**Background**

Machine builders need a servo motor with a built-in encoder for feed and transfer axes. We supply it as a component: they bolt it to their own machine and run it from a separate drive. We are a motor works with our own machine shop and winding bench, and expect to build 3,000 a year.

**Goals**

- 4.4 kW at 1,500 rpm: 28.4 N m continuous, 71.1 N m peak, 3,000 rpm maximum, on a 400 V drive giving 16.5 A continuous and 40.5 A peak.
- Position to 17 bits per turn over a serial line, and a correct start at switch-on without a search move.
- Rotor inertia up to 0.0080 kg m²; cogging up to 1.5% of rated torque, peak to peak.
- 20,000 h bearing fatigue life at rated speed, with 1,470 N radial at the shaft tip and 490 N axial.
- The encoder can be exchanged without drawing the rotor.

**Constraints**

- Mounting: 180 mm square flange, 114.3 h6 pilot, four 13.5 mm holes on a 200 mm circle, with bolts fitted from the motor side.
- Shaft: 35 mm diameter, 76 mm long, tip 79 mm from the mounting face, with a 10 × 8 × 60 key and an M12 thread 25 mm deep.
- Connectors: MS3102A22-22P for power and MS3102A20-29P for the encoder. Each must stand a 200 N cable pull.
- At most 340 mm long overall and 160 mm from the axis to the top of the connectors; otherwise within the flange's square, labels aside. At most 26 kg.
- Rated torque in still air at 40 °C, without forced cooling.
- IP67 except at the shaft, with room for a standard shaft seal as an option.
- Tooling should be shared with other ratings on this flange. Assembly may not depend on shims or selective fitting.

**Design reasoning**

**How much rotor 28.4 N m needs**

Torque sets the rotor's volume, and inertia sets its shape. A rotor 94 mm across and 110 mm long must give a gap shear of 28.4 / (2 × 0.00076 m³) = 19 kPa continuously and 47 kPa at peak. Permanent magnets can do that without a fan. An induction rotor manages perhaps half the continuous shear, so its core would be about 220 mm long and the motor 415 mm, against 340 allowed.

A fatter, shorter rotor also loses. At 110 mm diameter the core shrinks to 80 mm, but its inertia rises by 37%, which takes the whole rotor to about 0.0091 kg m². At 94 mm, the core and magnets count as a steel cylinder 93 × 110 mm with 0.0063 kg m²; balance rings and shaft bring it to about 0.0068.

**Twelve short coils**

A winding spread over many slots has heads that cross a whole pole. I allow 20 mm more per end for them, which uses up the spare length and adds copper that makes no torque. One coil on each of twelve teeth, with eight poles, ends 11 mm past the core.

Each coil has 108 turns of 0.85 mm wire, and four in parallel make a phase. Taking an effective 0.9 T in the gap, after the small loss from stepping the magnets (below), the linkage is 108 × 0.866 × 0.9 × 0.637 × 0.037 × 0.110 = 0.22 Wb. That gives 1.5 × 4 × 0.22 × √2 = 1.85 N m/A, so rated torque takes about 15.4 A. Each coil is about 0.95 ohm cold, and the hot copper loses 12 × 3.84² × 0.95 × 1.37 = 230 W.

The slots leave a 3 mm lane between coils for a 2.6 mm winding needle. A folded PET liner insulates each slot, and a PPS cap on each tooth end carries the wire round a 2.5 mm radius. The caps do not depend on core length, so other ratings can share their mould and the lamination die.

**Magnets that run smoothly**

Eight poles over twelve teeth cog 24 times a turn, once every 15 degrees. Skewing the stator would cancel this but spoil the straight path for the needle. I split the rotor into two rows of magnets, 7.5 degrees apart. Both steel cores are the same part: their pin holes sit 3.75 degrees off a pole, so pinning them face to face gives the full step.

The NdFeB magnets are crowned and bonded into milled beds. At 3,000 rpm each 62 g magnet pulls outward with 0.062 × 0.0435 × 314² = 270 N; a glass-fibre band backs up the adhesive. The cores are shrunk on the shaft with 0.035 mm of interference.

**A steel core in an aluminium frame**

The frame is a finned 6063 extrusion, cut to 155 mm. A die-cast frame would tie its die to one motor length, while one extrusion serves them all. Notched corners leave room for the machine's bolts behind the flange.

Aluminium grows away from steel, so the fit is sized hot. Of 0.25 mm interference, 11.4 × 10⁻⁶ × 80 × 160 = 0.15 mm is lost at 100 °C. The remaining 0.1 mm still holds over 1,000 N m at a friction of 0.1. It lets go at about 155 °C. Shrinking distorts the bracket seats, so they keep 0.2 mm of stock per side and are finished with the stator in place.

**Side load at the shaft tip**

The bearing centres are 148.5 mm apart and the tip is 96.5 mm ahead of the front one. The front bearing carries 1,470 × 245 / 148.5 = 2,430 N, the rear one 955 N. A 6209, rated at about 33 kN, lasts (33 / 2.43)³ million turns, or 28,000 h at 1,500 rpm. Thrust and preload together, 490 + 170 = 660 N, are 0.27 of the radial load, too little to shorten that life in a bearing with C3 clearance. The lightly loaded 6206 behind lasts longer.

The C45 shaft is weakest in bending at the 34.4 mm undercut by its shoulder: 1,470 × 76 / 3,996 = 28 MPa. Trebled for the notch, that is 84 MPa, below C45's fatigue strength of about 200. The key sees 71.1 / 0.0175 = 4.1 kN, or 26 MPa on its exposed flank.

The front bearing locates the rotor, clamped by a steel retainer. The rear ring slides, because the frame outgrows the shaft by 11.4 × 10⁻⁶ × 80 × 148.5 = 0.14 mm when both are at 100 °C. A wave washer preloads it and takes up length tolerances without shims.

**Keeping thrust out of the encoder**

A disc on the motor shaft would save two bearings. But thrust can shift that shaft by an estimated 0.3 mm, and the detector stands only 0.5 mm from the disc. The encoder therefore has its own housing, shaft and pair of 688 bearings. An Oldham coupling with 0.6 mm of end float drives it.

The glass disc has 512 lines, interpolated 256 times: 131,072 counts. U, V and W tracks give the pole position at switch-on. The encoder's angle to the winding is measured on the finished motor and stored on its main board, so nothing is turned to align it. Three unevenly spaced mounts let it go on one way only.

**Water, connectors and cables**

O-rings seal both bracket spigot joints with 25% squeeze. Flat nitrile gaskets seal the pedestal, encoder cover and receptacles at 20%, set on the two large joints by cast pads. The retainer screws have sealing washers. The front bore takes a 45 × 72 × 8 seal.

Three 3.5 mm² leads leave the rear of the winding through a bushed window into the pedestal, where they are soldered to the power receptacle. The earth lead has its own screw on the frame. The encoder receptacle sits on the cover, with a short plugged harness.

**Processes at 3,000 a year**

- Brackets, pedestal and cover are die-cast A380; fits and threads are machined afterwards. Draft and cored pockets shape them.
- The 220 laminations per motor, 0.5 mm M400-50A, justify a progressive die.
- Shafts, rotor cores and encoder metalwork are turned. The motor shaft is ground between centres.
- Caps and the encoder's dust ring are moulded; gaskets are die-cut.
- Bearings, magnets, coupling, code disc, receptacles and screws are bought.

**Order of assembly and service**

The stack is lined, capped, wound and varnished, then shrunk into the frame, and the seats are finished. The front bearing is clamped in its bracket, and both go onto the banded, balanced rotor. Centres in both shaft ends carry the rotor into the stator against the magnets' pull. The rear bracket, leads and pedestal follow, then the encoder and its cover.

To exchange the encoder, remove the cover, unplug its harness and take out three screws. The rotor stays in, but the new angle must be measured and stored.

**Check against the brief**

- Rated torque: 30.5 N m at 16.5 A by calculation, before iron and friction losses; it rests on the assumed 0.9 T, so to be tested, after a field calculation of flux, cogging, saturation at peak and voltage at 3,000 rpm. Temperature in still air at 40 °C: not shown. At 100 °C the motor's 0.18 m² outline sheds about 0.18 × 14 × 60 = 150 W, against 230 W from the copper alone. Whether fins and flange carry the rest, with the iron loss, must be calculated before the test; the buyer has yet to give the mounting plate's size. If they can't, core and frame must grow longer. The PET liners are the weak spot; I want the winding below 130 °C.
- Peak torque: 75 N m at 40.5 A before saturation, a thin margin; to be tested.
- 3,000 rpm: back-EMF is about 335 V between lines, leaving limited voltage for torque; to be tested with the drive.
- 17 bits and start without search: provided; accuracy to be tested.
- Inertia: met, about 0.0068 kg m² against 0.0080. Cogging: to be tested.
- Bearing fatigue life: met, 28,000 h against 20,000. Grease life in warm bearings: to be tested.
- Mounting and shaft interfaces: met, with pilot 114.3 h6, 13.5 mm holes on 200 mm, shaft 35 × 76 mm, key 10 × 8 × 60 and M12 × 25. Size: met, 305 mm long (limit 340), 140 mm above the axis (limit 160), 180 mm square.
- Mass: estimated at 23 kg against 26; to be weighed.
- Connectors: met, MS3102A22-22P and MS3102A20-29P. Cable pull: to be tested on both connectors.
- IP67: to be tested. Without the optional seal, the shaft opening is exposed. Seal room: met, 72 mm bore, 8.3 mm deep.
- Encoder exchange: met, with the angle measurement as its price.
- Shared tooling and no shims: met; the encoder's coupling hub is set with a gauge.

design.py (build123d, millimetres) builds the pieces and their assembly, and ends with product, the parts list, where each made piece names the folder of its shop programs. Its other words: bodies: what moves as one, the first standing still; joins: how the copies of a body hold; joints: a tree, each at 0 in the pose drawn; flexible: thin and springy; cables: drawn only; order: each copy with the way it comes from, and how far; show: about six seconds of the product at work; stands: false if it is held, hung or bolted down; mounted: what a wall, door or bench holds; in_place: wound, tied or threaded where it sits; yearly: how many are made in a year; spec: the ratings, loads, sizes and flows of such a product; drives: what moves each axis; tools: tool points with their payload. Part 1 of 2:

FILE: design.py
"""AC servo motor, 4.4 kW, 1500 rpm, 400 V: 180 mm flange, 8 poles, 12 teeth, 17-bit optical encoder."""

from math import atan, cos, degrees, hypot, radians, sin, sqrt, tan

from build123d import *


# Stations (..._AT) are measured along the shaft from the mounting face, positive toward the load.
SIDE = 180
HALF = SIDE / 2
STOCK = 0.5  # on faces of the castings that are machined
LEAD_IN = 0.5
DRAFT_OUT, DRAFT_IN, CAST_FILLET = 1, 2, 0.8
SLIP, BOND_PLAY = 0.04, 0.02  # play on the diameter of the encoder's pilot, and of a bonded seat
SPIGOT_GRIP = 0.02  # the brackets' spigots are a light drive fit, which keeps the flange's runout under 0.04
CLEAR = {2: 2.4, 3: 3.4, 4: 4.5, 10: 11}  # clearance holes, by thread
PITCH = {2: 0.4, 3: 0.5, 4: 0.7, 10: 1.5, 12: 1.75}
DRILL = {2: 1.6, 3: 2.5, 4: 3.3, 10: 8.5, 12: 10.2}
POINT = 118

# Frame
FRAME_AT, FRAME_L = -20, 155
WALL_R, NOTCH = 87, 55
FINS, FIN_T = (0, 7, 14, 21, 29, 37, 45, 53.5), 3
BOSS_GAPS, BOSS_GAP_DEPTH = 2, 2.5  # the gaps over each screw are shallow
STRIP_W, GROOVE_W, GROOVE_DEPTH = 58, 4, 3
RIB_PITCH, RIB_DEPTH = 2, 0.6
SHOULDER_RIBS, NOTCH_RIBS, ARC_RIBS, ARC_RIB_STEP = 8, 10, 6, 1.8
TIE_R, TIE_ANGLE, TIE_THREAD, TIE_HOLE = 92, 60, 22, 27
VOID_D = 11  # lightens the shoulders that carry no screw
FRONT_BAND_D, FRONT_BAND_L = 161, 7  # the O-ring's band is wider than the seat, so that the spigot can't score it
FRONT_SEAT_D, REAR_SEAT_D, MOUTH_D, MOUTH_L = 160.5, 158, 160, 4  # sizes with the stator shrunk in
SEAT_STOCK, RUN_OUT = 0.2, 1  # the seats keep their stock until the stator is in, and are then finished as deep as the spigots go
WINDOW_AT, WINDOW_L, WINDOW_W, WINDOW_R = -163, 12, 17, 5  # for the phase leads, behind the core
BUSH_T, BUSH_L, BUSH_PROUD = 1, 15, 1  # the bush stands past both edges of the window
EARTH_AT, LUG_T, EARTH_WASHER = -126, 1, (8, 4.3, 0.5)

# Front bracket: flange 180, pilot 114.3 h6, four 13.5 holes on a 200 circle
FLANGE_T, FLANGE_R = 18, 30
PILOT_D, PILOT_PLAY, PILOT_H, MOUNT_PCD, MOUNT_D = 114.3, 0.01, 3.2, 200, 13.5
RECESS_R, RECESS_DEPTH, RELIEF_R, RELIEF_DEPTH = 78, 0.5, 63, 0.8
SINK_D, SINK_DEPTH = 17, 13
FACE_GROOVE_R, FACE_GROOVE_W, FACE_GROOVE_DEPTH = 54.5, 1.5, 0.7  # in the pilot's face
SEAL_D, SEAL_AT = 72, PILOT_H - 8.3  # bore for the optional oil seal DIN 3760 45 x 72 x 8
LIP_D = 64  # passes the circlip, and the sleeve that presses the inner ring on
CELL_R, CELL_AT, CELL_RIB = (40, 52), -3.5, 4
KEEP_R, KEEP_BOSS_D, KEEP_SINK_D, KEEP_SEAT_AT = 47, 11, 8, -2  # the retainer's screws
KEEP_SEAL = (7, 4.1, 1)  # bonded seal under each head
FRONT_WEB_AT, FRONT_HUB_R, FRONT_RING_R, FRONT_RIBS, RIB_T = -5, 48, 76, 8, 3
RIM_T, RIM_RIBS, MOUNT_BOSS_D, BAY_R = 3, (0, 22.5, 45), 21, 1.6
SPIGOT_END_AT, SPIGOT_BORE, SPIGOT_NOSE, NECK_PLAY = -36, 153.6, 1.5, 0.1
SPIGOT_RING_D, SPIGOT_GROOVE_AT = 158, -24  # O-ring on the spigot's neck
ORING_D, ORING_CORD, ORING_GROOVE_W, ORING_GROOVE_DEPTH = 165, 2, 2.7, 1.5
ORING_R = (ORING_D + ORING_CORD) / 2

# Bearings: bore, outside, width
FRONT_BEARING, FRONT_BEARING_AT = (45, 85, 19), -27  # 6209
REAR_BEARING, REAR_BEARING_AT = (30, 62, 16), -174  # 6206
SMALL_BEARING = (8, 16, 5)  # 688
SPACER = (15.95, 14, 3)  # between the outer rings only; the inner rings are bonded while a 15 N weight presses them toward each other
TIGHT, FRONT_PLAY, FLOAT = 0.01, 0.01, 0.02  # k5 on the shaft; H6 in the front bracket; G6 where the rear ring slides
FRONT_END_AT = FRONT_BEARING_AT + 0.15  # the ring stands proud of its seat, so that the retainer clamps it
CIRCLIP_GROOVE, CIRCLIP_T, CIRCLIP_B, CIRCLIP_LUG, CIRCLIP_AT = (42.5, 1.85), 1.75, 4.7, 6.7, FRONT_BEARING_AT + FRONT_BEARING[2]  # DIN 471 45
RETAINER_D, RETAINER_BORE, RETAINER_EAR_D, RETAINER_T = 98, 77, 12, 4
RETAINER_PIN, RETAINER_PIN_R, RETAINER_PIN_HOLE, RETAINER_PIN_PLAY = (2.5, 8), 45.5, 4.5, 0.2
WAVE_D, WAVE_BORE, WAVE_T, WAVE_ROOM, WAVE_PRELOAD, WAVES = 61.5, 52.5, 0.6, 2, 0.3, 4

# Rear bracket, measured from its joint face
REAR_AT, REAR_T = FRAME_AT - FRAME_L, 6
REAR_SPIGOT_L, REAR_RING_R, REAR_WEB, REAR_HUB_R, REAR_HUB_H, REAR_HOLE_D = 8, 75.5, -2, 35, 16, 32
GUSSET_R, COVER_BOSS_D, COVER_BOSS_H, COVER_THREAD, COVER_HOLE = 52, 8, 5, 8.5, 9.8
REAR_LEAD_IN, BUSH_NOTCH_W, BUSH_NOTCH_Z = 1, 22, 5
POST_R, POST_D, POST_H, POST_THREAD, POST_HOLE = 31.5, 9, 23, 7.5, 9  # the encoder's mounts
POST_ANGLES = (30, 150, 280)  # uneven, so that the encoder goes on one way only
BACK_AT, LOCK_WASHER = REAR_AT - REAR_T, (16, 10.2, 2.5)

# Stator
STATOR_D, STATOR_BORE = 160, 96
SHRINK = 0.25  # the frame goes on at 180 C; 0.1 of grip is left at 100 C, and it lets go only past 155 C
CORE_AT, LAYERS, LAYER_T = -44, 220, 0.5  # the stack is built to its length within one sheet
CORE_L = LAYERS * LAYER_T
CORE_MID, CORE_END = CORE_AT - CORE_L / 2, CORE_AT - CORE_L
TEETH, TOOTH_W, SHOE_R, YOKE_R, SLOT_MOUTH = 12, 14, 50.5, 71, 3.5
LINER_T, LINER_PLAY, FOLD_R, LINER_OVERHANG = 0.3, 0.05, 0.4, 3.5  # the overhang is the creepage to the core's ends
LINER_L, LINER_IN = CORE_L + 2 * LINER_OVERHANG, LINER_PLAY + LINER_T
WEDGE_T, WEDGE_L = 1, 130
SADDLE_H, SADDLE_R, CHEEK_T, CHEEK_H, CHEEK_W = 4.5, 2.5, 1.8, 11, (21.5, 37)
PEG_R, PEG_HOLE_D, PEG_PLAY, PEG_L, PEG_TAB_W, START_W, START_L = 75.5, 3, 0.1, 2.5, 5, 1.5, 5
NEEDLE_LANE = 3  # between two coils, for the 2.6 mm winding needle
COIL_END, COIL_ROWS = 6.5, 11
COIL_X, COIL_Y = (SHOE_R + LINER_IN + WEDGE_T + 0.15, YOKE_R - LINER_IN - FOLD_R), TOOTH_W / 2 + LINER_IN
COIL_Z = CORE_L / 2 + SADDLE_H
COIL_END_AT = CORE_MID - COIL_Z - COIL_END
LEAD_D, WIRE_D, STAR_R = 3.3, 1, 55.5

# Shaft: end 35 x 76 with key DIN 6885 B 10 x 8 x 60 and M12 x 25
SHAFT_D, TIP_AT, SHOULDER_AT, TIP_THREAD, TIP_HOLE = 35, 79, 3, 25, 31
KEY_W, KEY_H, KEY_L, KEYWAY_DEPTH, KEY_ANGLE = 10, 8, 60, 5, 60
COLLAR_D, SEAT_D, SEAT_GRIP, REAR_COLLAR_D, STUB_D, STUB_FLAT = 54, 48, 0.035, 37, 8, 0.5
GROUND_STEPS, UNDERCUT_W, UNDERCUT_DEPTH, CENTRE_DEPTH = (0, 1, 3, 5), 2, 0.3, 3
TIP_CENTRE_D = 15  # a 60 degree centre in the mouth of the tip's thread, on which the shaft is ground and carried

# Rotor
POLES, ROTOR_CORE_D, POLE_FLAT_R, MAGNET_R, MAGNET_W, MAGNET_ROWS, BOND = 8, 89, 40.5, 46.5, 32, 2, 0.05
CROWN_R, STEP_ANGLE = 36, 7.5
ROW_L = CORE_L / MAGNET_ROWS
CORE_PIN, CORE_PIN_R, CORE_PIN_HOLE = (5, 16), 32.5, 8.5
BAND_T, BALANCE_D, BALANCE_BORE, BALANCE_T = 0.5, 92, 48.1, 3

# Oldham coupling 19 x 17
COUPLING_AT, COUPLING_D, HUB_L, SLIDER_L, TENON_W, TENON_H = -176, 19, 6, 5, 5, 2
END_FLOAT = 0.6  # between hubs and slider, so that thrust on the motor's shaft can't reach the encoder's bearings
ENCODER_HUB_AT = COUPLING_AT - HUB_L - SLIDER_L - END_FLOAT

# Encoder, measured rearward from the face of its mounts
ENCODER_AT = BACK_AT - POST_H
HOUSING_D, HOUSING_T, HOUSING_PILOT_D, HOUSING_PILOT_L, HOUSING_HUB_D, HOUSING_HUB_L, HOUSING_LIP_D = 70, 4, 56, 1.5, 24, 10, 14.5
HOUSING_SCREWS = [180 - angle for angle in POST_ANGLES]
SMALL_BEARING_Z = 2 * SMALL_BEARING[2] + SPACER[2] - HOUSING_HUB_L
DISC_D, DISC_BORE, DISC_T, DISC_SEAT_D, SHOULDER_D, TRACK_R = 38, 6, 1, 16, 10, 16
DISC_PLAY = 0.1  # room to centre the disc on its own track, within 0.002, before its adhesive is cured
RING_D, RING_T, RING_H, RING_BOSS_R, RING_BOSS_D, RING_BOSS_ANGLE = 56, 2, 7, 23.5, 5, 0
RING_PEG_R, RING_PEG_ANGLES, RING_PEG_D, RING_PEG_L, RING_PEG_HOLE = 27, (60, 200), 1.5, 1.5, 2
HOLDER_W, HOLDER_R, HOLDER_FOOT_R, HOLDER_Z = 9, 12, 25, (4.5, 8.5)
EMITTER_D, EMITTER_L, EMITTER_RIM, EMITTER_LEADS = 4.7, 4.6, (5.4, 0.3), (2.54, 2.5)  # TO-46 can with a collimating lens
BOARD_D, BOARD_T, BOARD_HOLE_D = 53, 1.6, 2.2
DETECTOR_BOARD_R, DETECTOR_BOARD_X, DETECTOR_BOARD_Y, DETECTOR_BOARD_T = 25.5, (-8.8, 21), (-24.5, -10), 0.8
DOWEL, DOWEL_XY, DOWEL_PROUD, DOWEL_PLAY = (2, 6), ((-6, -21), (6, -21)), 1.5, 0.05  # locate the detector board under the tracks
DETECTOR, DETECTOR_GAP, LINK, LINK_PITCH, LINK_R, LINK_ANGLE = (4, 4, 1.2), 0.5, (10.3, 2.4, 2.2), 1.27, 22, -50
DISC_Z = HOUSING_T + DETECTOR_BOARD_T + DETECTOR[2] + DETECTOR_GAP
LINK_WAYS, LINK_PIN, LINK_PIN_L, LINK_CONTACT, LINK_SOCKET_H = 8, 0.4, 3, 0.8, RING_H - DETECTOR_BOARD_T - LINK[2]
SOCKET, SOCKET_XY, PLUG, EMITTER_PAD_X = (9.5, 4.1, 4.3), (0, 13), (7.5, 5.7, 3), 7.5

# Encoder cover, measured rearward from its joint face
GASKET_T, GASKET_GAP = 1, 0.8  # under the receptacles
JOINT_GASKET_T, PAD_H, PAD_D = 2, 1.6, 8  # cover and pedestal are screwed down on pads, which set the gasket's squeeze
COVER_GASKET_W, PAD_EYE_D = 3.5, PAD_D + 1  # narrow, so that the cover's screws can draw it down to the pads
COVER_AT, END_AT = BACK_AT - PAD_H, -226
COVER_L, COVER_R, COVER_WALL = COVER_AT - END_AT, 39.5, 2.5
COVER_FLANGE, COVER_FLANGE_T, COVER_FLANGE_R, COVER_SCREWS = 97, 5, 8, 76
COVER_FINS, COVER_FIN_T = ((0, 48), (8, 48), (16, 48), (23, 38.5), (29, 34.5), (35, 29)), 3.2  # height, reach
TURRET_W, TURRET_SHORT = 40, 2
TURRET_ROOF, RAIL_T, RAIL_X = 4.5, 7.8, 11.6  # rails keep the receptacle's tapped holes blind

# Receptacles to MIL-DTL-5015: flange, hole pitch, thread, barrel
POWER, POWER_AT, POWER_TOP = (41.3, 31.8, 34.9, 31), -149, 140  # MS3102A22-22P, 1 3/8-18 UNEF
SIGNAL, SIGNAL_AT, SIGNAL_TOP = (38.1, 29.4, 31.8, 27.5), -205, 88  # MS3102A20-29P, 1 1/4-18 UNEF
SHELL_H, SHELL_FLANGE_T, SHELL_WALL, BARREL_L, SHELL_PITCH, INSERT_TOP, CUP_L = 19, 3, 2.2, 9, 25.4 / 18, 4, 5
POWER_PIN_D, POWER_PIN_PITCH, SIGNAL_PIN_D, SIGNAL_PIN_R, PIN_TOP = 3.6, 10, 1.6, (4.6, 9.4), 18
POWER_HOLE_D, SIGNAL_HOLE_D, FLANGE_THREAD, FLANGE_HOLE = 33, 28.5, 5, 6
POWER_SEAT = POWER_TOP - SHELL_H - SHELL_FLANGE_T - GASKET_GAP
SIGNAL_SEAT = SIGNAL_TOP - SHELL_H - SHELL_FLANGE_T - GASKET_GAP

# Pedestal, about the power receptacle's axis
FOOT_L, FOOT_W, FOOT_SHIFT, FOOT_H, FOOT_R = 56, 50, 3, 9, 2.5
PEDESTAL_H, PEDESTAL_TOP = POWER_SEAT - HALF - PAD_H, 42
PEDESTAL_WALL, PEDESTAL_ROOF, LEDGE_Y, LEDGE_W, LEDGE_T, FOOT_SCREW_Y = 3, 8, 7.5, 9, 5, 11.5
CORNER_PADS, CORNER_PAD_D = (44.6, 38.6), 4.5  # keep the cable's pull from rocking it
FRAME_TOP_SCREWS = ((0, EARTH_AT), (FOOT_SCREW_Y, POWER_AT + FOOT_SHIFT), (-FOOT_SCREW_Y, POWER_AT + FOOT_SHIFT))
PLATE, PLATE_AT, STICKER, FILM_T = (36, 26), -66.5, (27, 11), 0.2


# ---------------------------------------------------------------- sketches
def section(points):
    """A half section (radius, z) to revolve about Z."""
    with BuildSketch(Plane.XZ) as sketch:
        Polygon(*points, align=None)
    return sketch.sketch


def slope(height, angle):
    return abs(height) * tan(radians(angle))


def polar(radius, angle):
    return radius * cos(radians(angle)), radius * sin(radians(angle))


def drill_hole(d, depth):
    """A blind hole that runs down from z = 0 and ends in the drill's point."""
    with BuildPart() as hole:
        revolve(section([(0, 0), (d / 2, 0), (d / 2, -depth), (0, -depth - d / 2 / tan(radians(POINT / 2)))]), Axis.Z)
    return hole.part


def tap_hole(size, thread, depth):
    with BuildPart() as hole:
        add(drill_hole(DRILL[size], depth))
        Cylinder(size / 2, thread, align=(Align.CENTER, Align.CENTER, Align.MAX))
    return hole.part


def pocket(face, depth, angle):
    """The steel that cores a pocket: it stands on z = 0, drafted, with its far edge rounded."""
    with BuildPart() as steel:
        extrude(face, depth, dir=(0, 0, 1))
        draft(steel.faces().filter_by(Plane.XY, reverse=True), Plane.XY, angle)
        fillet(steel.edges().group_by(Axis.Z)[-1], CAST_FILLET)
    return steel.part


def envelope(z, corner=1):
    """The frame's outline over its fins, which both brackets follow."""
    with BuildSketch(Plane.XY.offset(z)) as sketch:
        Rectangle(SIDE, 2 * NOTCH)
        Rectangle(2 * NOTCH, SIDE)
        Circle(WALL_R)
        fillet(sketch.vertices().filter_by(lambda v: hypot(v.X, v.Y) > HALF), corner)
    return sketch.sketch


def frame_profile():
    """The outside of the extrusion."""
    gaps = [((a + b) / 2, b - a - FIN_T) for a, b in zip(FINS, FINS[1:])]
    with BuildSketch() as sketch:
        Rectangle(SIDE, 2 * NOTCH)
        Rectangle(2 * NOTCH, SIDE)
        Circle(WALL_R)
        for turn in (1, -1):
            for way in (1, -1):
                for k, (y, width) in enumerate(gaps):
                    over_screw = way < 0 and k >= len(gaps) - BOSS_GAPS
                    floor = HALF - BOSS_GAP_DEPTH if over_screw else sqrt(WALL_R**2 - y**2)
                    with Locations((turn * (floor + HALF / 2), turn * way * y)):
                        RectangleRounded(HALF, width, 1.5, mode=Mode.SUBTRACT)
        fillet(sketch.vertices().filter_by(lambda v: max(abs(v.X), abs(v.Y)) > HALF - 0.01), 0.9)
        with GridLocations(STRIP_W + GROOVE_W, SIDE, 2, 2):
            RectangleRounded(GROOVE_W, 2 * GROOVE_DEPTH, 1, mode=Mode.SUBTRACT)
        ribs = [(STRIP_W / 2 + GROOVE_W + RIB_PITCH * (k + 1), HALF) for k in range(SHOULDER_RIBS)]
        ribs += [spot for k in range(NOTCH_RIBS) for spot in ((NOTCH, HALF - RIB_PITCH * (k + 1)), (HALF - RIB_PITCH * (k + 1), NOTCH))]
        with Locations(*[(i * x, j * y) for x, y in ribs for i in (1, -1) for j in (1, -1)]):
            RegularPolygon(RIB_DEPTH, 4, mode=Mode.SUBTRACT)
        for k in range(ARC_RIBS):
            with PolarLocations(WALL_R + 0.1, 4, 45 + ARC_RIB_STEP * (k - (ARC_RIBS - 1) / 2)):
                RegularPolygon(RIB_DEPTH + 0.3, 4, mode=Mode.SUBTRACT)
        with PolarLocations(TIE_R, 2, 180 - TIE_ANGLE):
            Circle(VOID_D / 2, mode=Mode.SUBTRACT)
    return sketch.sketch


def slot_outline():
    """One stator slot along +x, with its mouth."""
    side = [Vector(x, TOOTH_W / 2).rotate(Axis.Z, -180 / TEETH) for x in (SHOE_R, YOKE_R)]
    lip = (SHOE_R - SLOT_MOUTH / 2 * sin(radians(180 / TEETH))) / cos(radians(180 / TEETH))
    lower = [(STATOR_BORE / 2 - 3, -SLOT_MOUTH / 2), (lip, -SLOT_MOUTH / 2), *[(p.X, p.Y) for p in side]]
    return [*lower, (YOKE_R / cos(radians(180 / TEETH)), 0), *[(x, -y) for x, y in reversed(lower)]]


def slot_room(inset):
    """The corners of the slot's room, so far inside the iron, from the middle of the mouth round."""
    radii = (SHOE_R + inset, YOKE_R - inset)
    lower = [tuple(Vector(x, TOOTH_W / 2 + inset).rotate(Axis.Z, -180 / TEETH))[:2] for x in radii]
    mouth, floor = ((x / cos(radians(180 / TEETH)), 0) for x in radii)
    return [mouth, *lower, floor, *[(x, -y) for x, y in reversed(lower)]]


def cover_flange(stock=0.0):
    with BuildSketch() as sketch:
        RectangleRounded(COVER_FLANGE, COVER_FLANGE, COVER_FLANGE_R)
        RectangleRounded(TURRET_W + 2, SIGNAL_SEAT + stock, 1, align=(Align.CENTER, Align.MIN))
    return sketch.sketch


# ---------------------------------------------------------------- housing
def frame_seats(stock=0.0):
    """(radius, z) from each end inward: band of the O-ring and seat of the front spigot; mouth and seat of the rear spigot."""
    band, front, rear, mouth = (d / 2 - stock for d in (FRONT_BAND_D, FRONT_SEAT_D, REAR_SEAT_D, MOUTH_D))
    front_end, rear_end = SPIGOT_END_AT - FRAME_AT, REAR_SPIGOT_L - FRAME_L
    return ([(band + 0.7, 0), (band, -2), (band, -FRONT_BAND_L), (front, -FRONT_BAND_L - 1), (front, front_end), (FRONT_SEAT_D / 2 - SEAT_STOCK, front_end - RUN_OUT)],
            [(mouth, -FRAME_L), (rear, MOUTH_L - FRAME_L), (rear, rear_end), (REAR_SEAT_D / 2 - SEAT_STOCK, rear_end + RUN_OUT)])


def frame_bore(stock=0.0):
    """(radius, z): the front seats, seat and shoulder of the stator, the rear seat."""
    front, rear = frame_seats(stock)
    seat, start, stop = (STATOR_D - SHRINK) / 2, CORE_AT - FRAME_AT, CORE_END - FRAME_AT
    return [*front, (front[-1][0], start + 1), (seat, start), (seat, stop), (rear[-1][0], stop), *reversed(rear)]


def make_frame():
    with BuildPart() as part:
        extrude(frame_profile(), -FRAME_L)
        revolve(section([(0, 0), *frame_bore(), (0, -FRAME_L)]), Axis.Z, mode=Mode.SUBTRACT)
        for z, flip in ((0, 0), (-FRAME_L, 180)):
            with Locations((0, 0, z)), PolarLocations(TIE_R, 4, TIE_ANGLE):
                add(tap_hole(10, TIE_THREAD, TIE_HOLE), rotation=(flip, 0, 0), mode=Mode.SUBTRACT)
        with BuildSketch(Plane.ZX.offset(HALF)):
            with Locations((WINDOW_AT - FRAME_AT, 0)):
                RectangleRounded(WINDOW_L, WINDOW_W, WINDOW_R)
            with Locations(*[(station - FRAME_AT, x) for x, station in FRAME_TOP_SCREWS]):
                Circle(2)
        extrude(amount=-NOTCH / 2, mode=Mode.SUBTRACT)
    return part.part


def front_bays(depth):
    """Two of the bays that core out the front bracket between hub, ribs and spigot"""
    with BuildPart() as part:
        with BuildSketch(mode=Mode.PRIVATE) as bay:
            Polygon((0, 0), (SIDE, 0), polar(SIDE, 360 / FRONT_RIBS), align=None)
            offset(amount=-RIB_T / 2)
            Circle(FRONT_RING_R, mode=Mode.INTERSECT)
            Circle(FRONT_HUB_R, mode=Mode.SUBTRACT)
            with Locations(polar(KEEP_R, 45)):
                Circle(KEEP_BOSS_D / 2, mode=Mode.SUBTRACT)
            fillet(bay.vertices(), 2)
        add(pocket(bay.face(), depth, DRAFT_IN))
        mirror(about=Plane.XZ)
    return part.part


def rim_bays(depth):
    """A quarter of the bays that core out the flange between spigot, rim and bosses"""
    with BuildPart() as part:
        with BuildSketch(mode=Mode.PRIVATE) as bays:
            RectangleRounded(SIDE - 2 * RIM_T, SIDE - 2 * RIM_T, FLANGE_R - RIM_T)
            Polygon((0, 0), polar(SIDE, TIE_ANGLE - 90), polar(SIDE, TIE_ANGLE), align=None, mode=Mode.INTERSECT)
            Circle(FRONT_BAND_D / 2 + 2 * STOCK, mode=Mode.SUBTRACT)
            with PolarLocations(TIE_R, 4, TIE_ANGLE):
                Circle(SINK_D / 2 + RIM_T, mode=Mode.SUBTRACT)
            with PolarLocations(MOUNT_PCD / 2, 1, 45):
                Circle(MOUNT_BOSS_D / 2, mode=Mode.SUBTRACT)
                Rectangle(MOUNT_BOSS_D, MOUNT_D + RIM_T, align=(Align.MIN, Align.CENTER), mode=Mode.SUBTRACT)
            for angle in RIM_RIBS:
                Rectangle(2 * SIDE, RIB_T, rotation=angle, mode=Mode.SUBTRACT)
            offset(amount=-BAY_R)
            offset(amount=BAY_R)
        for bay in bays.faces():
            add(pocket(bay, depth, DRAFT_IN))
    return part.part


def front_casting():
    """The front bracket as it leaves the die; the parting lies on the back of the flange."""
    back, end, tip = FRAME_AT - STOCK, FRONT_END_AT - STOCK, SPIGOT_END_AT - STOCK
    with BuildPart() as part:
        with BuildSketch(Plane.XY.offset(-FLANGE_T)):
            RectangleRounded(SIDE, SIDE, FLANGE_R)
        extrude(amount=FLANGE_T + STOCK, taper=DRAFT_OUT)
        extrude(envelope(-FLANGE_T), back + FLANGE_T, taper=3)
        ring, pilot = SPIGOT_BORE / 2 - STOCK, PILOT_D / 2 + STOCK
        revolve(section([(0, back), (FRONT_BAND_D / 2 + STOCK + 0.3, back), (FRONT_SEAT_D / 2 + STOCK, tip), (ring + slope(tip - end, DRAFT_IN), tip), (ring, end), (0, end)]), Axis.Z)
        revolve(section([(0, -RELIEF_DEPTH), (RELIEF_R, -RELIEF_DEPTH), (RELIEF_R + 0.3, -RECESS_DEPTH), (RECESS_R, -RECESS_DEPTH), (RECESS_R + 0.2, STOCK), (0, STOCK)]),
                Axis.Z, mode=Mode.SUBTRACT)
        revolve(section([(0, -RELIEF_DEPTH), (pilot + 0.2, -RELIEF_DEPTH), (pilot, PILOT_H + STOCK), (0, PILOT_H + STOCK)]), Axis.Z)
        # eight cells between the ribs inside the pilot
        with BuildSketch(mode=Mode.PRIVATE) as cells:
            Circle(CELL_R[1])
            Circle(CELL_R[0], mode=Mode.SUBTRACT)
            with PolarLocations(KEEP_R, 4):
                Rectangle(2 * KEEP_BOSS_D, CELL_RIB, mode=Mode.SUBTRACT)
            with PolarLocations(KEEP_R, 4, 45):
                Rectangle(2 * KEEP_BOSS_D, KEEP_BOSS_D + 1, mode=Mode.SUBTRACT)
            fillet(cells.vertices(), 2)
        with Locations(Plane.XY.offset(PILOT_H + STOCK)):
            add([pocket(cell, PILOT_H + STOCK - CELL_AT, 4) for cell in cells.faces()], rotation=(180, 0, 0), mode=Mode.SUBTRACT)
        with Locations((0, 0, end)), PolarLocations(0, FRONT_RIBS // 2):
            add(front_bays(FRONT_WEB_AT - end), mode=Mode.SUBTRACT)
        with Locations((0, 0, back)), PolarLocations(0, 4):
            add(rim_bays(FRONT_WEB_AT - back), mode=Mode.SUBTRACT)
        # cored holes
        seal, lip, seat = SEAL_D / 2 - STOCK, LIP_D / 2 - STOCK, FRONT_BEARING[1] / 2 - STOCK
        floor = FRONT_BEARING_AT + FRONT_BEARING[2] - STOCK
        revolve(section([(0, PILOT_H + STOCK), (seal, PILOT_H + STOCK), (seal - 0.5, SEAL_AT + STOCK), (lip, SEAL_AT + STOCK), (lip - 0.2, floor),
                         (seat - slope(floor - end, DRAFT_IN), floor), (seat, end), (0, end)]), Axis.Z, mode=Mode.SUBTRACT)
        with BuildSketch(Plane.XY.offset(STOCK)):
            with PolarLocations(MOUNT_PCD / 2, 4, 45):
                Circle(MOUNT_D / 2 - 0.2)
        extrude(amount=-FLANGE_T - STOCK, taper=DRAFT_IN, mode=Mode.SUBTRACT)
        with BuildSketch(Plane.XY.offset(STOCK)):
            with PolarLocations(TIE_R, 4, TIE_ANGLE):
                Circle(SINK_D / 2 - 0.2)
        extrude(amount=-SINK_DEPTH, taper=3, mode=Mode.SUBTRACT)
        with BuildSketch(Plane.XY.offset(STOCK - SINK_DEPTH)):
            with PolarLocations(TIE_R, 4, TIE_ANGLE):
                Circle(CLEAR[10] / 2 - 0.3)
        extrude(amount=SINK_DEPTH - FLANGE_T, taper=3, mode=Mode.SUBTRACT)
        sink, pin, pin_at = KEEP_SINK_D / 2 - 0.2, CLEAR[4] / 2 - 0.15, KEEP_SEAT_AT + STOCK
        with PolarLocations(KEEP_R, 4, 45):
            add(revolve(section([(0, PILOT_H + STOCK), (sink, PILOT_H + STOCK), (sink - 0.2, pin_at), (pin, pin_at), (pin - slope(FLANGE_T, DRAFT_IN), -FLANGE_T), (pin, end), (0, end)]),
                        Axis.Z, mode=Mode.PRIVATE), mode=Mode.SUBTRACT)
    return part.part


def front_spigot():
    """(radius, z) from its nose, over the land that centres it and the neck that carries the O-ring, to the joint face."""
    land, neck, step = (FRONT_SEAT_D + SPIGOT_GRIP) / 2, (FRONT_BAND_D - NECK_PLAY) / 2, FRAME_AT - FRONT_BAND_L
    return [(land - LEAD_IN, SPIGOT_END_AT), (land, SPIGOT_END_AT + SPIGOT_NOSE), (land, step), (neck, step + LEAD_IN), (neck, FRAME_AT)]


def make_front_bracket():
    pilot, seat = (PILOT_D - PILOT_PLAY) / 2, (FRONT_BEARING[1] + FRONT_PLAY) / 2
    end, floor = FRONT_END_AT, FRONT_BEARING_AT + FRONT_BEARING[2]
    with BuildPart() as part:
        add(front_casting())
        # front: mounting face, relief, pilot and seal bore
        revolve(section([(SIDE, 0), (RELIEF_R - 1, 0), (RELIEF_R - 1, -RECESS_DEPTH), (pilot, -RECESS_DEPTH), (pilot, PILOT_H - LEAD_IN), (pilot - LEAD_IN, PILOT_H),
                         (SEAL_D / 2 + LEAD_IN, PILOT_H), (SEAL_D / 2, PILOT_H - LEAD_IN), (SEAL_D / 2, SEAL_AT), (0, SEAL_AT), (0, SHOULDER_AT + 3), (SIDE, SHOULDER_AT + 3)]),
                Axis.Z, mode=Mode.SUBTRACT)
        # back: joint face, spigot and bearing seat
        revolve(section([(SIDE, FRAME_AT), *reversed(front_spigot()), (SPIGOT_BORE / 2, SPIGOT_END_AT), (SPIGOT_BORE / 2, end), (seat + LEAD_IN, end), (seat, end + LEAD_IN), (seat, floor),
                         (LIP_D / 2, floor), (LIP_D / 2, 0), (0, 0), (0, SPIGOT_END_AT - 2), (SIDE, SPIGOT_END_AT - 2)]), Axis.Z, mode=Mode.SUBTRACT)
        with BuildSketch(Plane.XY.offset(SPIGOT_GROOVE_AT)):
            Circle(HALF)
            Circle(FRONT_BAND_D / 2 - ORING_GROOVE_DEPTH, mode=Mode.SUBTRACT)
        extrude(amount=ORING_GROOVE_W / 2, both=True, mode=Mode.SUBTRACT)
        with BuildSketch(Plane.XY.offset(PILOT_H)):
            Circle(FACE_GROOVE_R + FACE_GROOVE_W / 2)
            Circle(FACE_GROOVE_R - FACE_GROOVE_W / 2, mode=Mode.SUBTRACT)
        extrude(amount=-FACE_GROOVE_DEPTH, mode=Mode.SUBTRACT)
        with Locations((0, 0, end)), PolarLocations(RETAINER_PIN_R, 2):
            add(drill_hole(RETAINER_PIN[0], RETAINER_PIN_HOLE), rotation=(180, 0, 0), mode=Mode.SUBTRACT)
        with PolarLocations(MOUNT_PCD / 2, 4, 45):
            Hole(MOUNT_D / 2)
        with PolarLocations(TIE_R, 4, TIE_ANGLE):
            CounterBoreHole(CLEAR[10] / 2, SINK_D / 2, SINK_DEPTH)
        with Locations((0, 0, PILOT_H)), PolarLocations(KEEP_R, 4, 45):
            CounterBoreHole(CLEAR[4] / 2, KEEP_SINK_D / 2, PILOT_H - KEEP_SEAT_AT)
    return part.part


def rear_casting():
    """The rear bracket as it leaves the die; the parting lies on its joint face."""
    spigot, seat, top = REAR_SEAT_D / 2 + STOCK, REAR_BEARING[1] / 2 - STOCK, REAR_HUB_H + STOCK
    floor = REAR_BEARING_AT - WAVE_ROOM - REAR_AT + STOCK
    with BuildPart() as part:
        extrude(envelope(STOCK), -REAR_T - STOCK, taper=DRAFT_IN)
        revolve(section([(0, 0), (spigot + 0.3, 0), (spigot, REAR_SPIGOT_L), (0, REAR_SPIGOT_L)]), Axis.Z)
        revolve(section([(0, REAR_WEB), (REAR_RING_R - 1.5, REAR_WEB), (REAR_RING_R - 0.5, REAR_WEB + 1), (REAR_RING_R, REAR_SPIGOT_L), (0, REAR_SPIGOT_L)]), Axis.Z, mode=Mode.SUBTRACT)
        # a notch in the spigot clears the lead bush
        with BuildSketch(Plane.XY.offset(BUSH_NOTCH_Z)), Locations((0, REAR_SEAT_D / 2)):
            Rectangle(BUSH_NOTCH_W, BUSH_NOTCH_W)
        extrude(amount=REAR_SPIGOT_L, taper=-5, mode=Mode.SUBTRACT)
        revolve(section([(0, REAR_WEB), (REAR_HUB_R + 1.6, REAR_WEB), (REAR_HUB_R + 0.6, REAR_WEB + 1), (REAR_HUB_R, top), (0, top)]), Axis.Z)
        with BuildSketch(Plane.XY.offset(REAR_WEB)):
            with PolarLocations((REAR_HUB_R + GUSSET_R) / 2 - 1, 4):
                SlotOverall(GUSSET_R - REAR_HUB_R + 2, RIB_T + 1)
        extrude(amount=REAR_SPIGOT_L, taper=3)
        with BuildSketch(Plane.XY.offset(REAR_WEB)):
            with GridLocations(COVER_SCREWS, COVER_SCREWS, 2, 2):
                Circle(COVER_BOSS_D / 2 + 0.4)
        extrude(amount=COVER_BOSS_H - REAR_WEB, taper=3)
        with BuildSketch(Plane.XY.offset(-REAR_T)):
            with GridLocations(COVER_SCREWS, COVER_SCREWS, 2, 2):
                Circle(PAD_D / 2)
        extrude(amount=-PAD_H, taper=3)
        with BuildSketch(Plane.XY.offset(-REAR_T)):
            with Locations(*[polar(POST_R, angle) for angle in POST_ANGLES]):
                Circle(POST_D / 2)
        extrude(amount=-POST_H - STOCK, taper=1.2)
        revolve(section([(0, top), (seat, top), (seat - slope(top - floor, DRAFT_IN), floor), (REAR_HOLE_D / 2 + 0.4, floor), (REAR_HOLE_D / 2, -REAR_T), (0, -REAR_T)]),
                Axis.Z, mode=Mode.SUBTRACT)
    return part.part


def make_rear_bracket():
    spigot, seat = (REAR_SEAT_D + SPIGOT_GRIP) / 2, (REAR_BEARING[1] + FLOAT) / 2
    floor, mount = REAR_BEARING_AT - WAVE_ROOM - REAR_AT, -REAR_T - POST_H
    with BuildPart() as part:
        add(rear_casting())
        # joint face, spigot and bearing seat
        revolve(section([(SIDE, 0), (spigot, 0), (spigot, REAR_SPIGOT_L - LEAD_IN), (spigot - LEAD_IN, REAR_SPIGOT_L), (spigot - LEAD_IN, REAR_HUB_H), (seat + REAR_LEAD_IN, REAR_HUB_H),
                         (seat, REAR_HUB_H - REAR_LEAD_IN), (seat, floor), (0, floor), (0, REAR_HUB_H + 2), (SIDE, REAR_HUB_H + 2)]), Axis.Z, mode=Mode.SUBTRACT)
        with BuildSketch():
            Circle(ORING_R + ORING_GROOVE_W / 2)
            Circle(ORING_R - ORING_GROOVE_W / 2, mode=Mode.SUBTRACT)
        extrude(amount=-ORING_GROOVE_DEPTH, mode=Mode.SUBTRACT)
        # faces of the mounts, and the pilot between them
        revolve(section([(0, mount + HOUSING_PILOT_L + 1), (HOUSING_PILOT_D / 2, mount + HOUSING_PILOT_L + 1), (HOUSING_PILOT_D / 2, mount), (HALF, mount), (HALF, mount - 2), (0, mount - 2)]),
                Axis.Z, mode=Mode.SUBTRACT)
        with PolarLocations(TIE_R, 4, TIE_ANGLE):
            Hole(CLEAR[10] / 2)
        with Locations(*[(*polar(POST_R, angle), mount) for angle in POST_ANGLES]):
            add(tap_hole(3, POST_THREAD, POST_HOLE), rotation=(180, 0, 0), mode=Mode.SUBTRACT)
        with Locations((0, 0, -REAR_T - PAD_H)), GridLocations(COVER_SCREWS, COVER_SCREWS, 2, 2):
            add(tap_hole(4, COVER_THREAD, COVER_HOLE), rotation=(180, 0, 0), mode=Mode.SUBTRACT)
    return part.part


def pedestal_skin(inset, top):
    """The pedestal's outside, or with an inset the room in it."""
    lean = slope(FOOT_H, DRAFT_IN)
    share = (top - FOOT_H) / (PEDESTAL_H - FOOT_H)
    rows = [(0, FOOT_SHIFT, FOOT_L, FOOT_W), (FOOT_H, FOOT_SHIFT, FOOT_L - 2 * lean, FOOT_W - 2 * lean),
            (top, FOOT_SHIFT * (1 - share), FOOT_L + (PEDESTAL_TOP - FOOT_L) * share, FOOT_W + (PEDESTAL_TOP - FOOT_W) * share)]
    with BuildPart() as part:
        for z, x, length, width in rows:
            with BuildSketch(Plane.XY.offset(z)), Locations((x, 0)):
                RectangleRounded(length - 2 * inset, width - 2 * inset, FOOT_R - inset / 3)
        loft(ruled=True)
    return part.part


def pedestal_well():
    """What the die forms through the receptacle's hole, down to the ledges."""
    with BuildPart() as part:
        with BuildSketch(Plane.XY.offset(PEDESTAL_H)):
            Circle(POWER_HOLE_D / 2 + slope(PEDESTAL_H - LEDGE_T, DRAFT_IN) / 2)
        extrude(amount=LEDGE_T - PEDESTAL_H, taper=DRAFT_IN)
    return part.part


def pedestal_casting():
    with BuildPart() as part:
        add(pedestal_skin(0, PEDESTAL_H))
        add(pedestal_skin(PEDESTAL_WALL, PEDESTAL_H - PEDESTAL_ROOF), mode=Mode.SUBTRACT)
        # two pillars with ledges for the screws, and one in each corner
        with BuildSketch(Plane.XY.offset(PEDESTAL_H - PEDESTAL_ROOF + 1)):
            with Locations(*[(FOOT_SHIFT, way * (LEDGE_Y + FOOT_W / 4 - 0.8)) for way in (1, -1)]):
                RectangleRounded(LEDGE_W + 1.6, FOOT_W / 2, 3)
            with Locations((FOOT_SHIFT, 0)), GridLocations(*(pitch + CORNER_PAD_D for pitch in CORNER_PADS), 2, 2):
                RectangleRounded(2 * CORNER_PAD_D + 2, 2 * CORNER_PAD_D + 2, 3)
        pillars = extrude(amount=PEDESTAL_ROOF - 1 - PEDESTAL_H, taper=DRAFT_IN, mode=Mode.PRIVATE)
        add(pillars & pedestal_skin(PEDESTAL_WALL / 2, PEDESTAL_H))
        add(pedestal_well(), mode=Mode.SUBTRACT)
        with BuildSketch(), Locations((FOOT_SHIFT, 0)):
            with GridLocations(0, 2 * FOOT_SCREW_Y, 1, 2):
                Circle(PAD_D / 2)
            with GridLocations(*CORNER_PADS, 2, 2):
                Circle(CORNER_PAD_D / 2)
        extrude(amount=-PAD_H, taper=3)
    return part.part


def make_pedestal():
    with BuildPart() as part:
        add(pedestal_casting())
        with Locations(*[(FOOT_SHIFT, y, LEDGE_T) for y in (FOOT_SCREW_Y, -FOOT_SCREW_Y)]):
            Hole(CLEAR[4] / 2, LEDGE_T + PAD_H)
        with Locations((0, 0, PEDESTAL_H)), GridLocations(POWER[1], POWER[1], 2, 2):
            add(tap_hole(3, FLANGE_THREAD, FLANGE_HOLE), mode=Mode.SUBTRACT)
    return part.part


def cover_casting():
    turret_l, fins = COVER_L - TURRET_SHORT, COVER_L - COVER_FLANGE_T
    with BuildPart() as part:
        with BuildSketch(Plane.XY.offset(COVER_FLANGE_T)) as cup:
            Circle(COVER_R)
            for (low, _), (y, _) in zip(COVER_FINS[2:], COVER_FINS[3:]):  # the gaps between the short fins have square floors
                Rectangle(2 * sqrt(COVER_R**2 - low**2), 2 * y)
            for y, reach in COVER_FINS:
                with Locations(*{(0, y), (0, -y)}):
                    Rectangle(2 * reach, COVER_FIN_T)
            fillet(cup.vertices().filter_by(lambda v: abs(v.X) > 1 and hypot(v.X, v.Y) < COVER_R + 3), 0.6)
            fillet(cup.vertices().filter_by(lambda v: any(abs(abs(v.X) - reach) < 0.01 and abs(abs(v.Y) - y) < COVER_FIN_T for y, reach in COVER_FINS)), 1.1)
        extrude(amount=fins)
        draft(part.faces().filter_by(Plane.XY, reverse=True), Plane.XY.offset(COVER_FLANGE_T), DRAFT_OUT)
        extrude(cover_flange(3 * STOCK), COVER_FLANGE_T, taper=3)
        with BuildSketch():
            RectangleRounded(TURRET_W, SIGNAL_SEAT + slope(turret_l, DRAFT_OUT) + 0.3, 1.5, align=(Align.CENTER, Align.MIN))
        extrude(amount=turret_l, taper=DRAFT_OUT)
        with BuildSketch():
            Circle(COVER_R - COVER_WALL)
        extrude(amount=COVER_L - COVER_WALL, taper=1.5, mode=Mode.SUBTRACT)
        for width, roof in ((TURRET_W - 2 * COVER_WALL + 0.8, RAIL_T), (2 * RAIL_X, TURRET_ROOF)):
            with BuildSketch():
                RectangleRounded(width, SIGNAL_SEAT - roof, 2, align=(Align.CENTER, Align.MIN))
            extrude(amount=turret_l - COVER_WALL, taper=1.5, mode=Mode.SUBTRACT)
    return part.part


def make_encoder_cover():
    seat = Plane(origin=(0, SIGNAL_SEAT, COVER_AT - SIGNAL_AT), x_dir=(1, 0, 0), z_dir=(0, 1, 0))
    with BuildPart() as part:
        add(cover_casting())
        split(bisect_by=seat, keep=Keep.BOTTOM)
        with BuildSketch(seat):
            Circle(SIGNAL_HOLE_D / 2)
        extrude(amount=-RAIL_T - 2, mode=Mode.SUBTRACT)
        with Locations(seat), GridLocations(SIGNAL[1], SIGNAL[1], 2, 2):
            add(tap_hole(3, FLANGE_THREAD, FLANGE_HOLE), mode=Mode.SUBTRACT)
        with GridLocations(COVER_SCREWS, COVER_SCREWS, 2, 2):
            Hole(CLEAR[4] / 2)
    return part.part


def make_retainer():
    with BuildPart() as part:
        with BuildSketch() as sketch:
            Circle(RETAINER_D / 2)
            with PolarLocations(KEEP_R, 4, 45):
                Circle(RETAINER_EAR_D / 2)
            fillet(sketch.vertices().filter_by(lambda v: abs(hypot(v.X, v.Y) - RETAINER_D / 2) < 0.01 and min(abs(v.X), abs(v.Y)) > 1), 4)
            Circle(RETAINER_BORE / 2, mode=Mode.SUBTRACT)
        extrude(amount=RETAINER_T)
        with PolarLocations(KEEP_R, 4, 45):
            Hole(2)
        with PolarLocations(RETAINER_PIN_R, 2):
            Hole((RETAINER_PIN[0] + RETAINER_PIN_PLAY) / 2)
    return part.part


# ---------------------------------------------------------------- gaskets and labels
def make_pedestal_gasket():
    with BuildPart() as part:
        with BuildSketch():
            RectangleRounded(FOOT_L, FOOT_W, FOOT_R)
            RectangleRounded(FOOT_L - 2 * PEDESTAL_WALL - 0.4, FOOT_W - 2 * PEDESTAL_WALL - 0.4, 2, mode=Mode.SUBTRACT)
        extrude(amount=JOINT_GASKET_T)
    return part.part


def make_cover_gasket():
    """A rim along the flange's edge, with an eye round each pad that keeps its screw outside the seal."""
    inside, lug = COVER_FLANGE - 2 * COVER_GASKET_W, PAD_EYE_D / 2 + COVER_GASKET_W
    with BuildPart() as part:
        with BuildSketch(mode=Mode.PRIVATE) as opening:
            Rectangle(inside, inside)
            RectangleRounded(TURRET_W - 2 * COVER_WALL, SIGNAL_SEAT - TURRET_ROOF, 2, align=(Align.CENTER, Align.MIN))
            with GridLocations(COVER_SCREWS + 2 * lug, COVER_SCREWS + 2 * lug, 2, 2):
                RectangleRounded(4 * lug, 4 * lug, lug, mode=Mode.SUBTRACT)
            fillet(opening.vertices().filter_by(lambda v: abs(max(abs(v.X), abs(v.Y)) - inside / 2) < 0.01), 2)
        with BuildSketch():
            add(cover_flange())
            add(opening.sketch, mode=Mode.SUBTRACT)
            with GridLocations(COVER_SCREWS, COVER_SCREWS, 2, 2):
                Circle(PAD_EYE_D / 2, mode=Mode.SUBTRACT)
        extrude(amount=JOINT_GASKET_T)
    return part.part


def make_flange_gasket(size):
    side, pitch, _, barrel = size
    with BuildPart() as part:
        with BuildSketch():
            RectangleRounded(side + 1, side + 1, 1.5)
            Circle(barrel / 2 + 0.3, mode=Mode.SUBTRACT)
            with GridLocations(pitch, pitch, 2, 2):
                Circle(CLEAR[3] / 2, mode=Mode.SUBTRACT)
        extrude(amount=GASKET_T)
    return part.part


def make_rating_plate():
    with BuildPart() as part:
        with BuildSketch():
            RectangleRounded(*PLATE, 1)
        extrude(amount=FILM_T)
    return part.part


def make_voltage_sticker():
    with BuildPart() as part:
        with BuildSketch():
            SlotOverall(*STICKER)
        extrude(amount=FILM_T)
    return part.part


# ---------------------------------------------------------------- stator
def make_lamination():
    with BuildPart() as part:
        with BuildSketch():
            Circle(STATOR_D / 2)
            Circle(STATOR_BORE / 2, mode=Mode.SUBTRACT)
            with PolarLocations(0, TEETH, 180 / TEETH):
                Polygon(*slot_outline(), align=None, mode=Mode.SUBTRACT)
            with PolarLocations(PEG_R, TEETH):
                Circle(PEG_HOLE_D / 2, mode=Mode.SUBTRACT)
        extrude(amount=LAYER_T)
    return part.part


def make_slot_liner():
    """Lines the whole slot, from shoe to shoe."""
    with BuildPart() as part:
        with BuildSketch():
            for inset, radius, mode in ((LINER_PLAY, FOLD_R + LINER_T, Mode.ADD), (LINER_IN, FOLD_R, Mode.SUBTRACT)):
                with BuildSketch(mode=Mode.PRIVATE) as room:
                    Polygon(*slot_room(inset), align=None)
                    fillet(room.vertices(), radius)
                add(room.sketch, mode=mode)
            Rectangle((SHOE_R + YOKE_R) / 2, SLOT_MOUTH, align=(Align.MIN, Align.CENTER), mode=Mode.SUBTRACT)
        extrude(amount=LINER_L / 2, both=True)
    return part.part


def wedge_profile():
    """A head that shuts the slot's mouth and laps both lips of the liner, and a web that parts the two phases."""
    under, over, floor = SHOE_R + LINER_IN, SHOE_R + LINER_IN + WEDGE_T, slot_room(LINER_IN + FOLD_R)[3][0]
    tips = [tuple(Vector(x, COIL_Y + FOLD_R).rotate(Axis.Z, -180 / TEETH))[:2] for x in (under, over)]
    ridge, root = (x / cos(radians(180 / TEETH)) for x in (under, over))
    lower = [*tips, (root - slope(WEDGE_T / 2, 180 / TEETH), -WEDGE_T / 2), (floor, -WEDGE_T / 2)]
    return [(ridge, 0), *lower, *[(x, -y) for x, y in reversed(lower)]]


def make_slot_wedge():
    with BuildPart() as part:
        with BuildSketch():
            Polygon(*wedge_profile(), align=None)
        extrude(amount=WEDGE_L / 2, both=True)
    return part.part


def make_insulator():
    """Caps one end of a tooth, between two liners: a round-edged saddle for the wire, two cheeks, and a peg in the yoke. x is the radius."""
    inner, outer = SHOE_R - LINER_PLAY - CHEEK_T / 2, YOKE_R + LINER_PLAY + CHEEK_T / 2
    with BuildPart() as part:
        with BuildSketch(Plane.YZ.offset(inner)) as saddle:
            Trapezoid(TOOTH_W, SADDLE_H, 90 - DRAFT_OUT, align=(Align.CENTER, Align.MIN))
            fillet(saddle.vertices().group_by(Axis.Y)[-1], SADDLE_R)
        extrude(amount=outer - inner)
        with BuildSketch():
            for x, width in zip((inner, outer), CHEEK_W):
                with Locations((x, 0)):
                    RectangleRounded(CHEEK_T, width, 0.6)
        extrude(amount=CHEEK_H, taper=DRAFT_OUT)
        with BuildSketch(), Locations((outer, 0)):
            RectangleRounded(PEG_R + PEG_HOLE_D / 2 + 0.5 - outer, PEG_TAB_W, 0.6, align=(Align.MIN, Align.CENTER))
        extrude(amount=CHEEK_T, taper=DRAFT_OUT)
        with BuildSketch(), Locations((PEG_R, 0)):
            Circle((PEG_HOLE_D - PEG_PLAY) / 2)
        extrude(amount=-PEG_L, taper=DRAFT_IN)
        with BuildSketch(mode=Mode.PRIVATE) as hollow, Locations(((inner + outer) / 2, 0)):
            RectangleRounded(outer - inner - CHEEK_T - 1, TOOTH_W - 2 * CHEEK_T, 1.5)
        add(pocket(hollow.face(), SADDLE_H - CHEEK_T, DRAFT_IN), mode=Mode.SUBTRACT)
        # the groove that holds the start of the wire
        with BuildSketch(Plane.XY.offset(CHEEK_H)), Locations((outer, COIL_Y)):
            Rectangle(2 * CHEEK_T, START_W)
        extrude(amount=-START_L, taper=DRAFT_IN, mode=Mode.SUBTRACT)
    return part.part


def slot_reach(x):
    """How far from the tooth's middle the winding may reach at the radius x."""
    return x * tan(radians(180 / TEETH)) - NEEDLE_LANE / 2 / cos(radians(180 / TEETH))

def make_coil():
    """108 turns of one 0.85 mm wire, needle-wound, which fill 45% of this section; drawn as one block"""
    with BuildPart() as part:
        for k in range(2 * COIL_ROWS + 1):
            x = COIL_X[0] + (COIL_X[1] - COIL_X[0]) * k / (2 * COIL_ROWS)
            dip = 0 if k % 2 else 0.4
            with BuildSketch(Plane.YZ.offset(x)):
                RectangleRounded(2 * (slot_reach(x) - dip), 2 * (COIL_Z + COIL_END - dip), COIL_END - dip)
        loft(ruled=True)
        with BuildSketch(Plane.YZ):
            RectangleRounded(2 * COIL_Y, 2 * COIL_Z, SADDLE_H - LINER_OVERHANG)
        extrude(amount=STATOR_D, mode=Mode.SUBTRACT)
    return part.part


# ---------------------------------------------------------------- rotor
def shaft_steps():
    """Diameter, front end and rear end of each step of the shaft."""
    seat_at, bearing_at = CORE_AT + BALANCE_T, REAR_BEARING_AT + REAR_BEARING[2]
    return [(SHAFT_D, TIP_AT, SHOULDER_AT), (FRONT_BEARING[0] + TIGHT, SHOULDER_AT, FRONT_BEARING_AT), (COLLAR_D, FRONT_BEARING_AT, seat_at),
            (SEAT_D + SEAT_GRIP, seat_at, CORE_END - BALANCE_T), (REAR_COLLAR_D, CORE_END - BALANCE_T, bearing_at),
            (REAR_BEARING[0] + TIGHT, bearing_at, COUPLING_AT), (STUB_D - 2 * TIGHT, COUPLING_AT, COUPLING_AT - HUB_L + LEAD_IN)]


def shaft_outline(stock=0.0):
    """(radius, z) from the tip to the stub, with a chamfer on each outside corner; stock lies on the ground steps."""
    steps, points = shaft_steps(), []
    for k, (d, front, rear) in enumerate(steps):
        before, after = steps[k - 1][0] if k else 0, steps[k + 1][0] if k + 1 < len(steps) else 0
        r, edge = (size + stock * (k in GROUND_STEPS) for size in (d / 2, LEAD_IN))
        points += [(r - edge, front), (r, front - edge)] if d > before else [(r, front)]
        points += [(r, rear + edge), (r - edge, rear)] if d > after else [(r, rear)]
    return points


def shaft_reliefs():
    """Diameter and rear edge of the groove at each ground shoulder."""
    steps = shaft_steps()
    return [(d - 2 * UNDERCUT_DEPTH, rear if steps[k + 1][0] > d else front - UNDERCUT_W) for k, (d, front, rear) in enumerate(steps) if k in GROUND_STEPS]


def make_shaft():
    outline = shaft_outline()
    with BuildPart() as part:
        revolve(section([(0, TIP_AT - slope(TIP_CENTRE_D / 2, 60)), (TIP_CENTRE_D / 2, TIP_AT), *outline,
                         (slope(CENTRE_DEPTH, 30), outline[-1][1]), (0, outline[-1][1] + CENTRE_DEPTH)]), Axis.Z)
        for d, z in shaft_reliefs():
            revolve(section([(d / 2, z), (COLLAR_D, z), (COLLAR_D, z + UNDERCUT_W), (d / 2, z + UNDERCUT_W)]), Axis.Z, mode=Mode.SUBTRACT)
        with BuildSketch(Plane.XY.offset(CIRCLIP_AT)):
            Circle(COLLAR_D)
            Circle(CIRCLIP_GROOVE[0] / 2, mode=Mode.SUBTRACT)
        extrude(amount=CIRCLIP_GROOVE[1], mode=Mode.SUBTRACT)
        with Locations((0, 0, TIP_AT)):
            add(tap_hole(12, TIP_THREAD, TIP_HOLE), mode=Mode.SUBTRACT)
        with BuildSketch(Plane.YZ.offset(SHAFT_D / 2)), Locations((0, TIP_AT)):
            SlotCenterToCenter(2 * KEY_L, KEY_W - TIGHT, rotation=90)
        extrude(amount=-KEYWAY_DEPTH, mode=Mode.SUBTRACT)
        # flat for the coupling's set screw
        with Locations((STUB_D / 2 - STUB_FLAT, 0, COUPLING_AT - 1)):
            Box(STUB_D, STUB_D, HUB_L, align=(Align.MIN, Align.CENTER, Align.MAX), mode=Mode.SUBTRACT)
    return part.part


def make_key():
    with BuildPart() as part:
        Box(KEY_H, KEY_W, KEY_L, align=(Align.MIN, Align.CENTER, Align.MAX))
        chamfer(part.edges().filter_by(Axis.Z), 0.4)
    return part.part


def make_rotor_core():
    """Carries one row of magnets. The pin holes lie half the step off a pole, so that two cores, pinned face to face, stand the whole step apart."""
    with BuildPart() as part:
        Cylinder(ROTOR_CORE_D / 2, ROW_L, align=(Align.CENTER, Align.CENTER, Align.MIN))
        Hole(SEAT_D / 2)
        chamfer(part.edges().filter_by(GeomType.CIRCLE), LEAD_IN)
        with PolarLocations(POLE_FLAT_R, POLES):
            Box(MAGNET_W, MAGNET_W + 4 * BOND, ROW_L, align=(Align.MIN, Align.CENTER, Align.MIN), mode=Mode.SUBTRACT)
        with PolarLocations(CORE_PIN_R, 2, STEP_ANGLE / 2):
            add(drill_hole(CORE_PIN[0], CORE_PIN_HOLE), rotation=(180, 0, 0), mode=Mode.SUBTRACT)
    return part.part


def make_magnet():
    with BuildPart() as part:
        with BuildSketch():
            with Locations((MAGNET_R - CROWN_R, 0)):
                Circle(CROWN_R)
            with Locations((POLE_FLAT_R + BOND, 0)):
                Rectangle(MAGNET_W, MAGNET_W, align=(Align.MIN, Align.CENTER), mode=Mode.INTERSECT)
        extrude(amount=ROW_L)
    return part.part


def make_magnet_band():
    """Lies taut over the crowns of one row."""
    with BuildPart() as part:
        with BuildSketch(mode=Mode.PRIVATE) as centres:
            RegularPolygon(MAGNET_R - CROWN_R, POLES)
        with BuildSketch():
            offset(centres.sketch, CROWN_R + BAND_T, mode=Mode.ADD)
            offset(centres.sketch, CROWN_R, mode=Mode.SUBTRACT)
        extrude(amount=ROW_L)
    return part.part


def make_ring(outside, bore, length):
    with BuildPart() as part:
        Cylinder(outside / 2, length, align=(Align.CENTER, Align.CENTER, Align.MIN))
        Hole(bore / 2)
    return part.part


def make_balance_ring():
    with BuildPart() as part:
        add(make_ring(BALANCE_D, BALANCE_BORE, BALANCE_T))
        chamfer(part.edges().filter_by(GeomType.CIRCLE).sort_by(SortBy.RADIUS)[:2].sort_by(Axis.Z)[-1], LEAD_IN)
    return part.part


# ---------------------------------------------------------------- encoder
def make_encoder_housing():
    seat, pilot = (SMALL_BEARING[1] + BOND_PLAY) / 2, (HOUSING_PILOT_D - SLIP) / 2
    with BuildPart() as part:
        revolve(section([(HOUSING_LIP_D / 2, HOUSING_T), (HOUSING_D / 2 - LEAD_IN, HOUSING_T), (HOUSING_D / 2, HOUSING_T - LEAD_IN), (HOUSING_D / 2, 0), (pilot, 0),
                         (pilot, LEAD_IN - HOUSING_PILOT_L), (pilot - LEAD_IN, -HOUSING_PILOT_L), (HOUSING_HUB_D / 2, -HOUSING_PILOT_L), (HOUSING_HUB_D / 2, -HOUSING_HUB_L),
                         (seat + LEAD_IN, -HOUSING_HUB_L), (seat, LEAD_IN - HOUSING_HUB_L), (seat, SMALL_BEARING_Z), (HOUSING_LIP_D / 2, SMALL_BEARING_Z)]), Axis.Z)
        with Locations(*[polar(POST_R, angle) for angle in HOUSING_SCREWS]):
            Hole(CLEAR[3] / 2)
        with PolarLocations(RING_BOSS_R, 3, RING_BOSS_ANGLE):
            Hole(1)
        with Locations(*DOWEL_XY):
            Hole(DOWEL[0] / 2)
        with Locations(*[(*polar(RING_PEG_R, angle), HOUSING_T) for angle in RING_PEG_ANGLES]):
            add(drill_hole(DRILL[2], RING_PEG_HOLE), mode=Mode.SUBTRACT)
    return part.part


def make_bearing_spacer():
    return make_ring(*SPACER)


def encoder_shaft_outline():
    """(radius, z) from the disc's spigot to the coupling."""
    journal, stub, end = (SMALL_BEARING[0] - BOND_PLAY) / 2, STUB_D / 2 - TIGHT, ENCODER_AT - ENCODER_HUB_AT + LEAD_IN
    spigot, top = (DISC_BORE - DISC_PLAY) / 2, DISC_Z + DISC_T + 1
    return [(spigot - 0.3, top), (spigot, top - 0.3), (spigot, DISC_Z), (DISC_SEAT_D / 2, DISC_Z), (DISC_SEAT_D / 2, HOUSING_T + 1), (SHOULDER_D / 2, HOUSING_T + 1),
            (SHOULDER_D / 2, SMALL_BEARING_Z), (journal, SMALL_BEARING_Z), (journal, -HOUSING_HUB_L), (stub, -HOUSING_HUB_L - LEAD_IN), (stub, end + LEAD_IN), (stub - LEAD_IN, end)]


def make_encoder_shaft():
    outline = encoder_shaft_outline()
    with BuildPart() as part:
        revolve(section([(0, outline[0][1]), *outline, (0, outline[-1][1])]), Axis.Z)
        with Locations((STUB_D / 2 - STUB_FLAT, 0, -HOUSING_HUB_L - 1)):
            Box(STUB_D, STUB_D, 2 * HUB_L, align=(Align.MIN, Align.CENTER, Align.MAX), mode=Mode.SUBTRACT)
    return part.part


def holder_gap():
    """The room under the emitter's holder, where the disc runs."""
    with BuildPart() as part:
        with BuildSketch(), Locations((0, 1 - HOLDER_R)):
            Rectangle(HOLDER_W + 1, HOLDER_FOOT_R - HOLDER_R + 1, align=(Align.CENTER, Align.MAX))
        extrude(amount=HOLDER_Z[0], taper=DRAFT_IN)
    return part.part
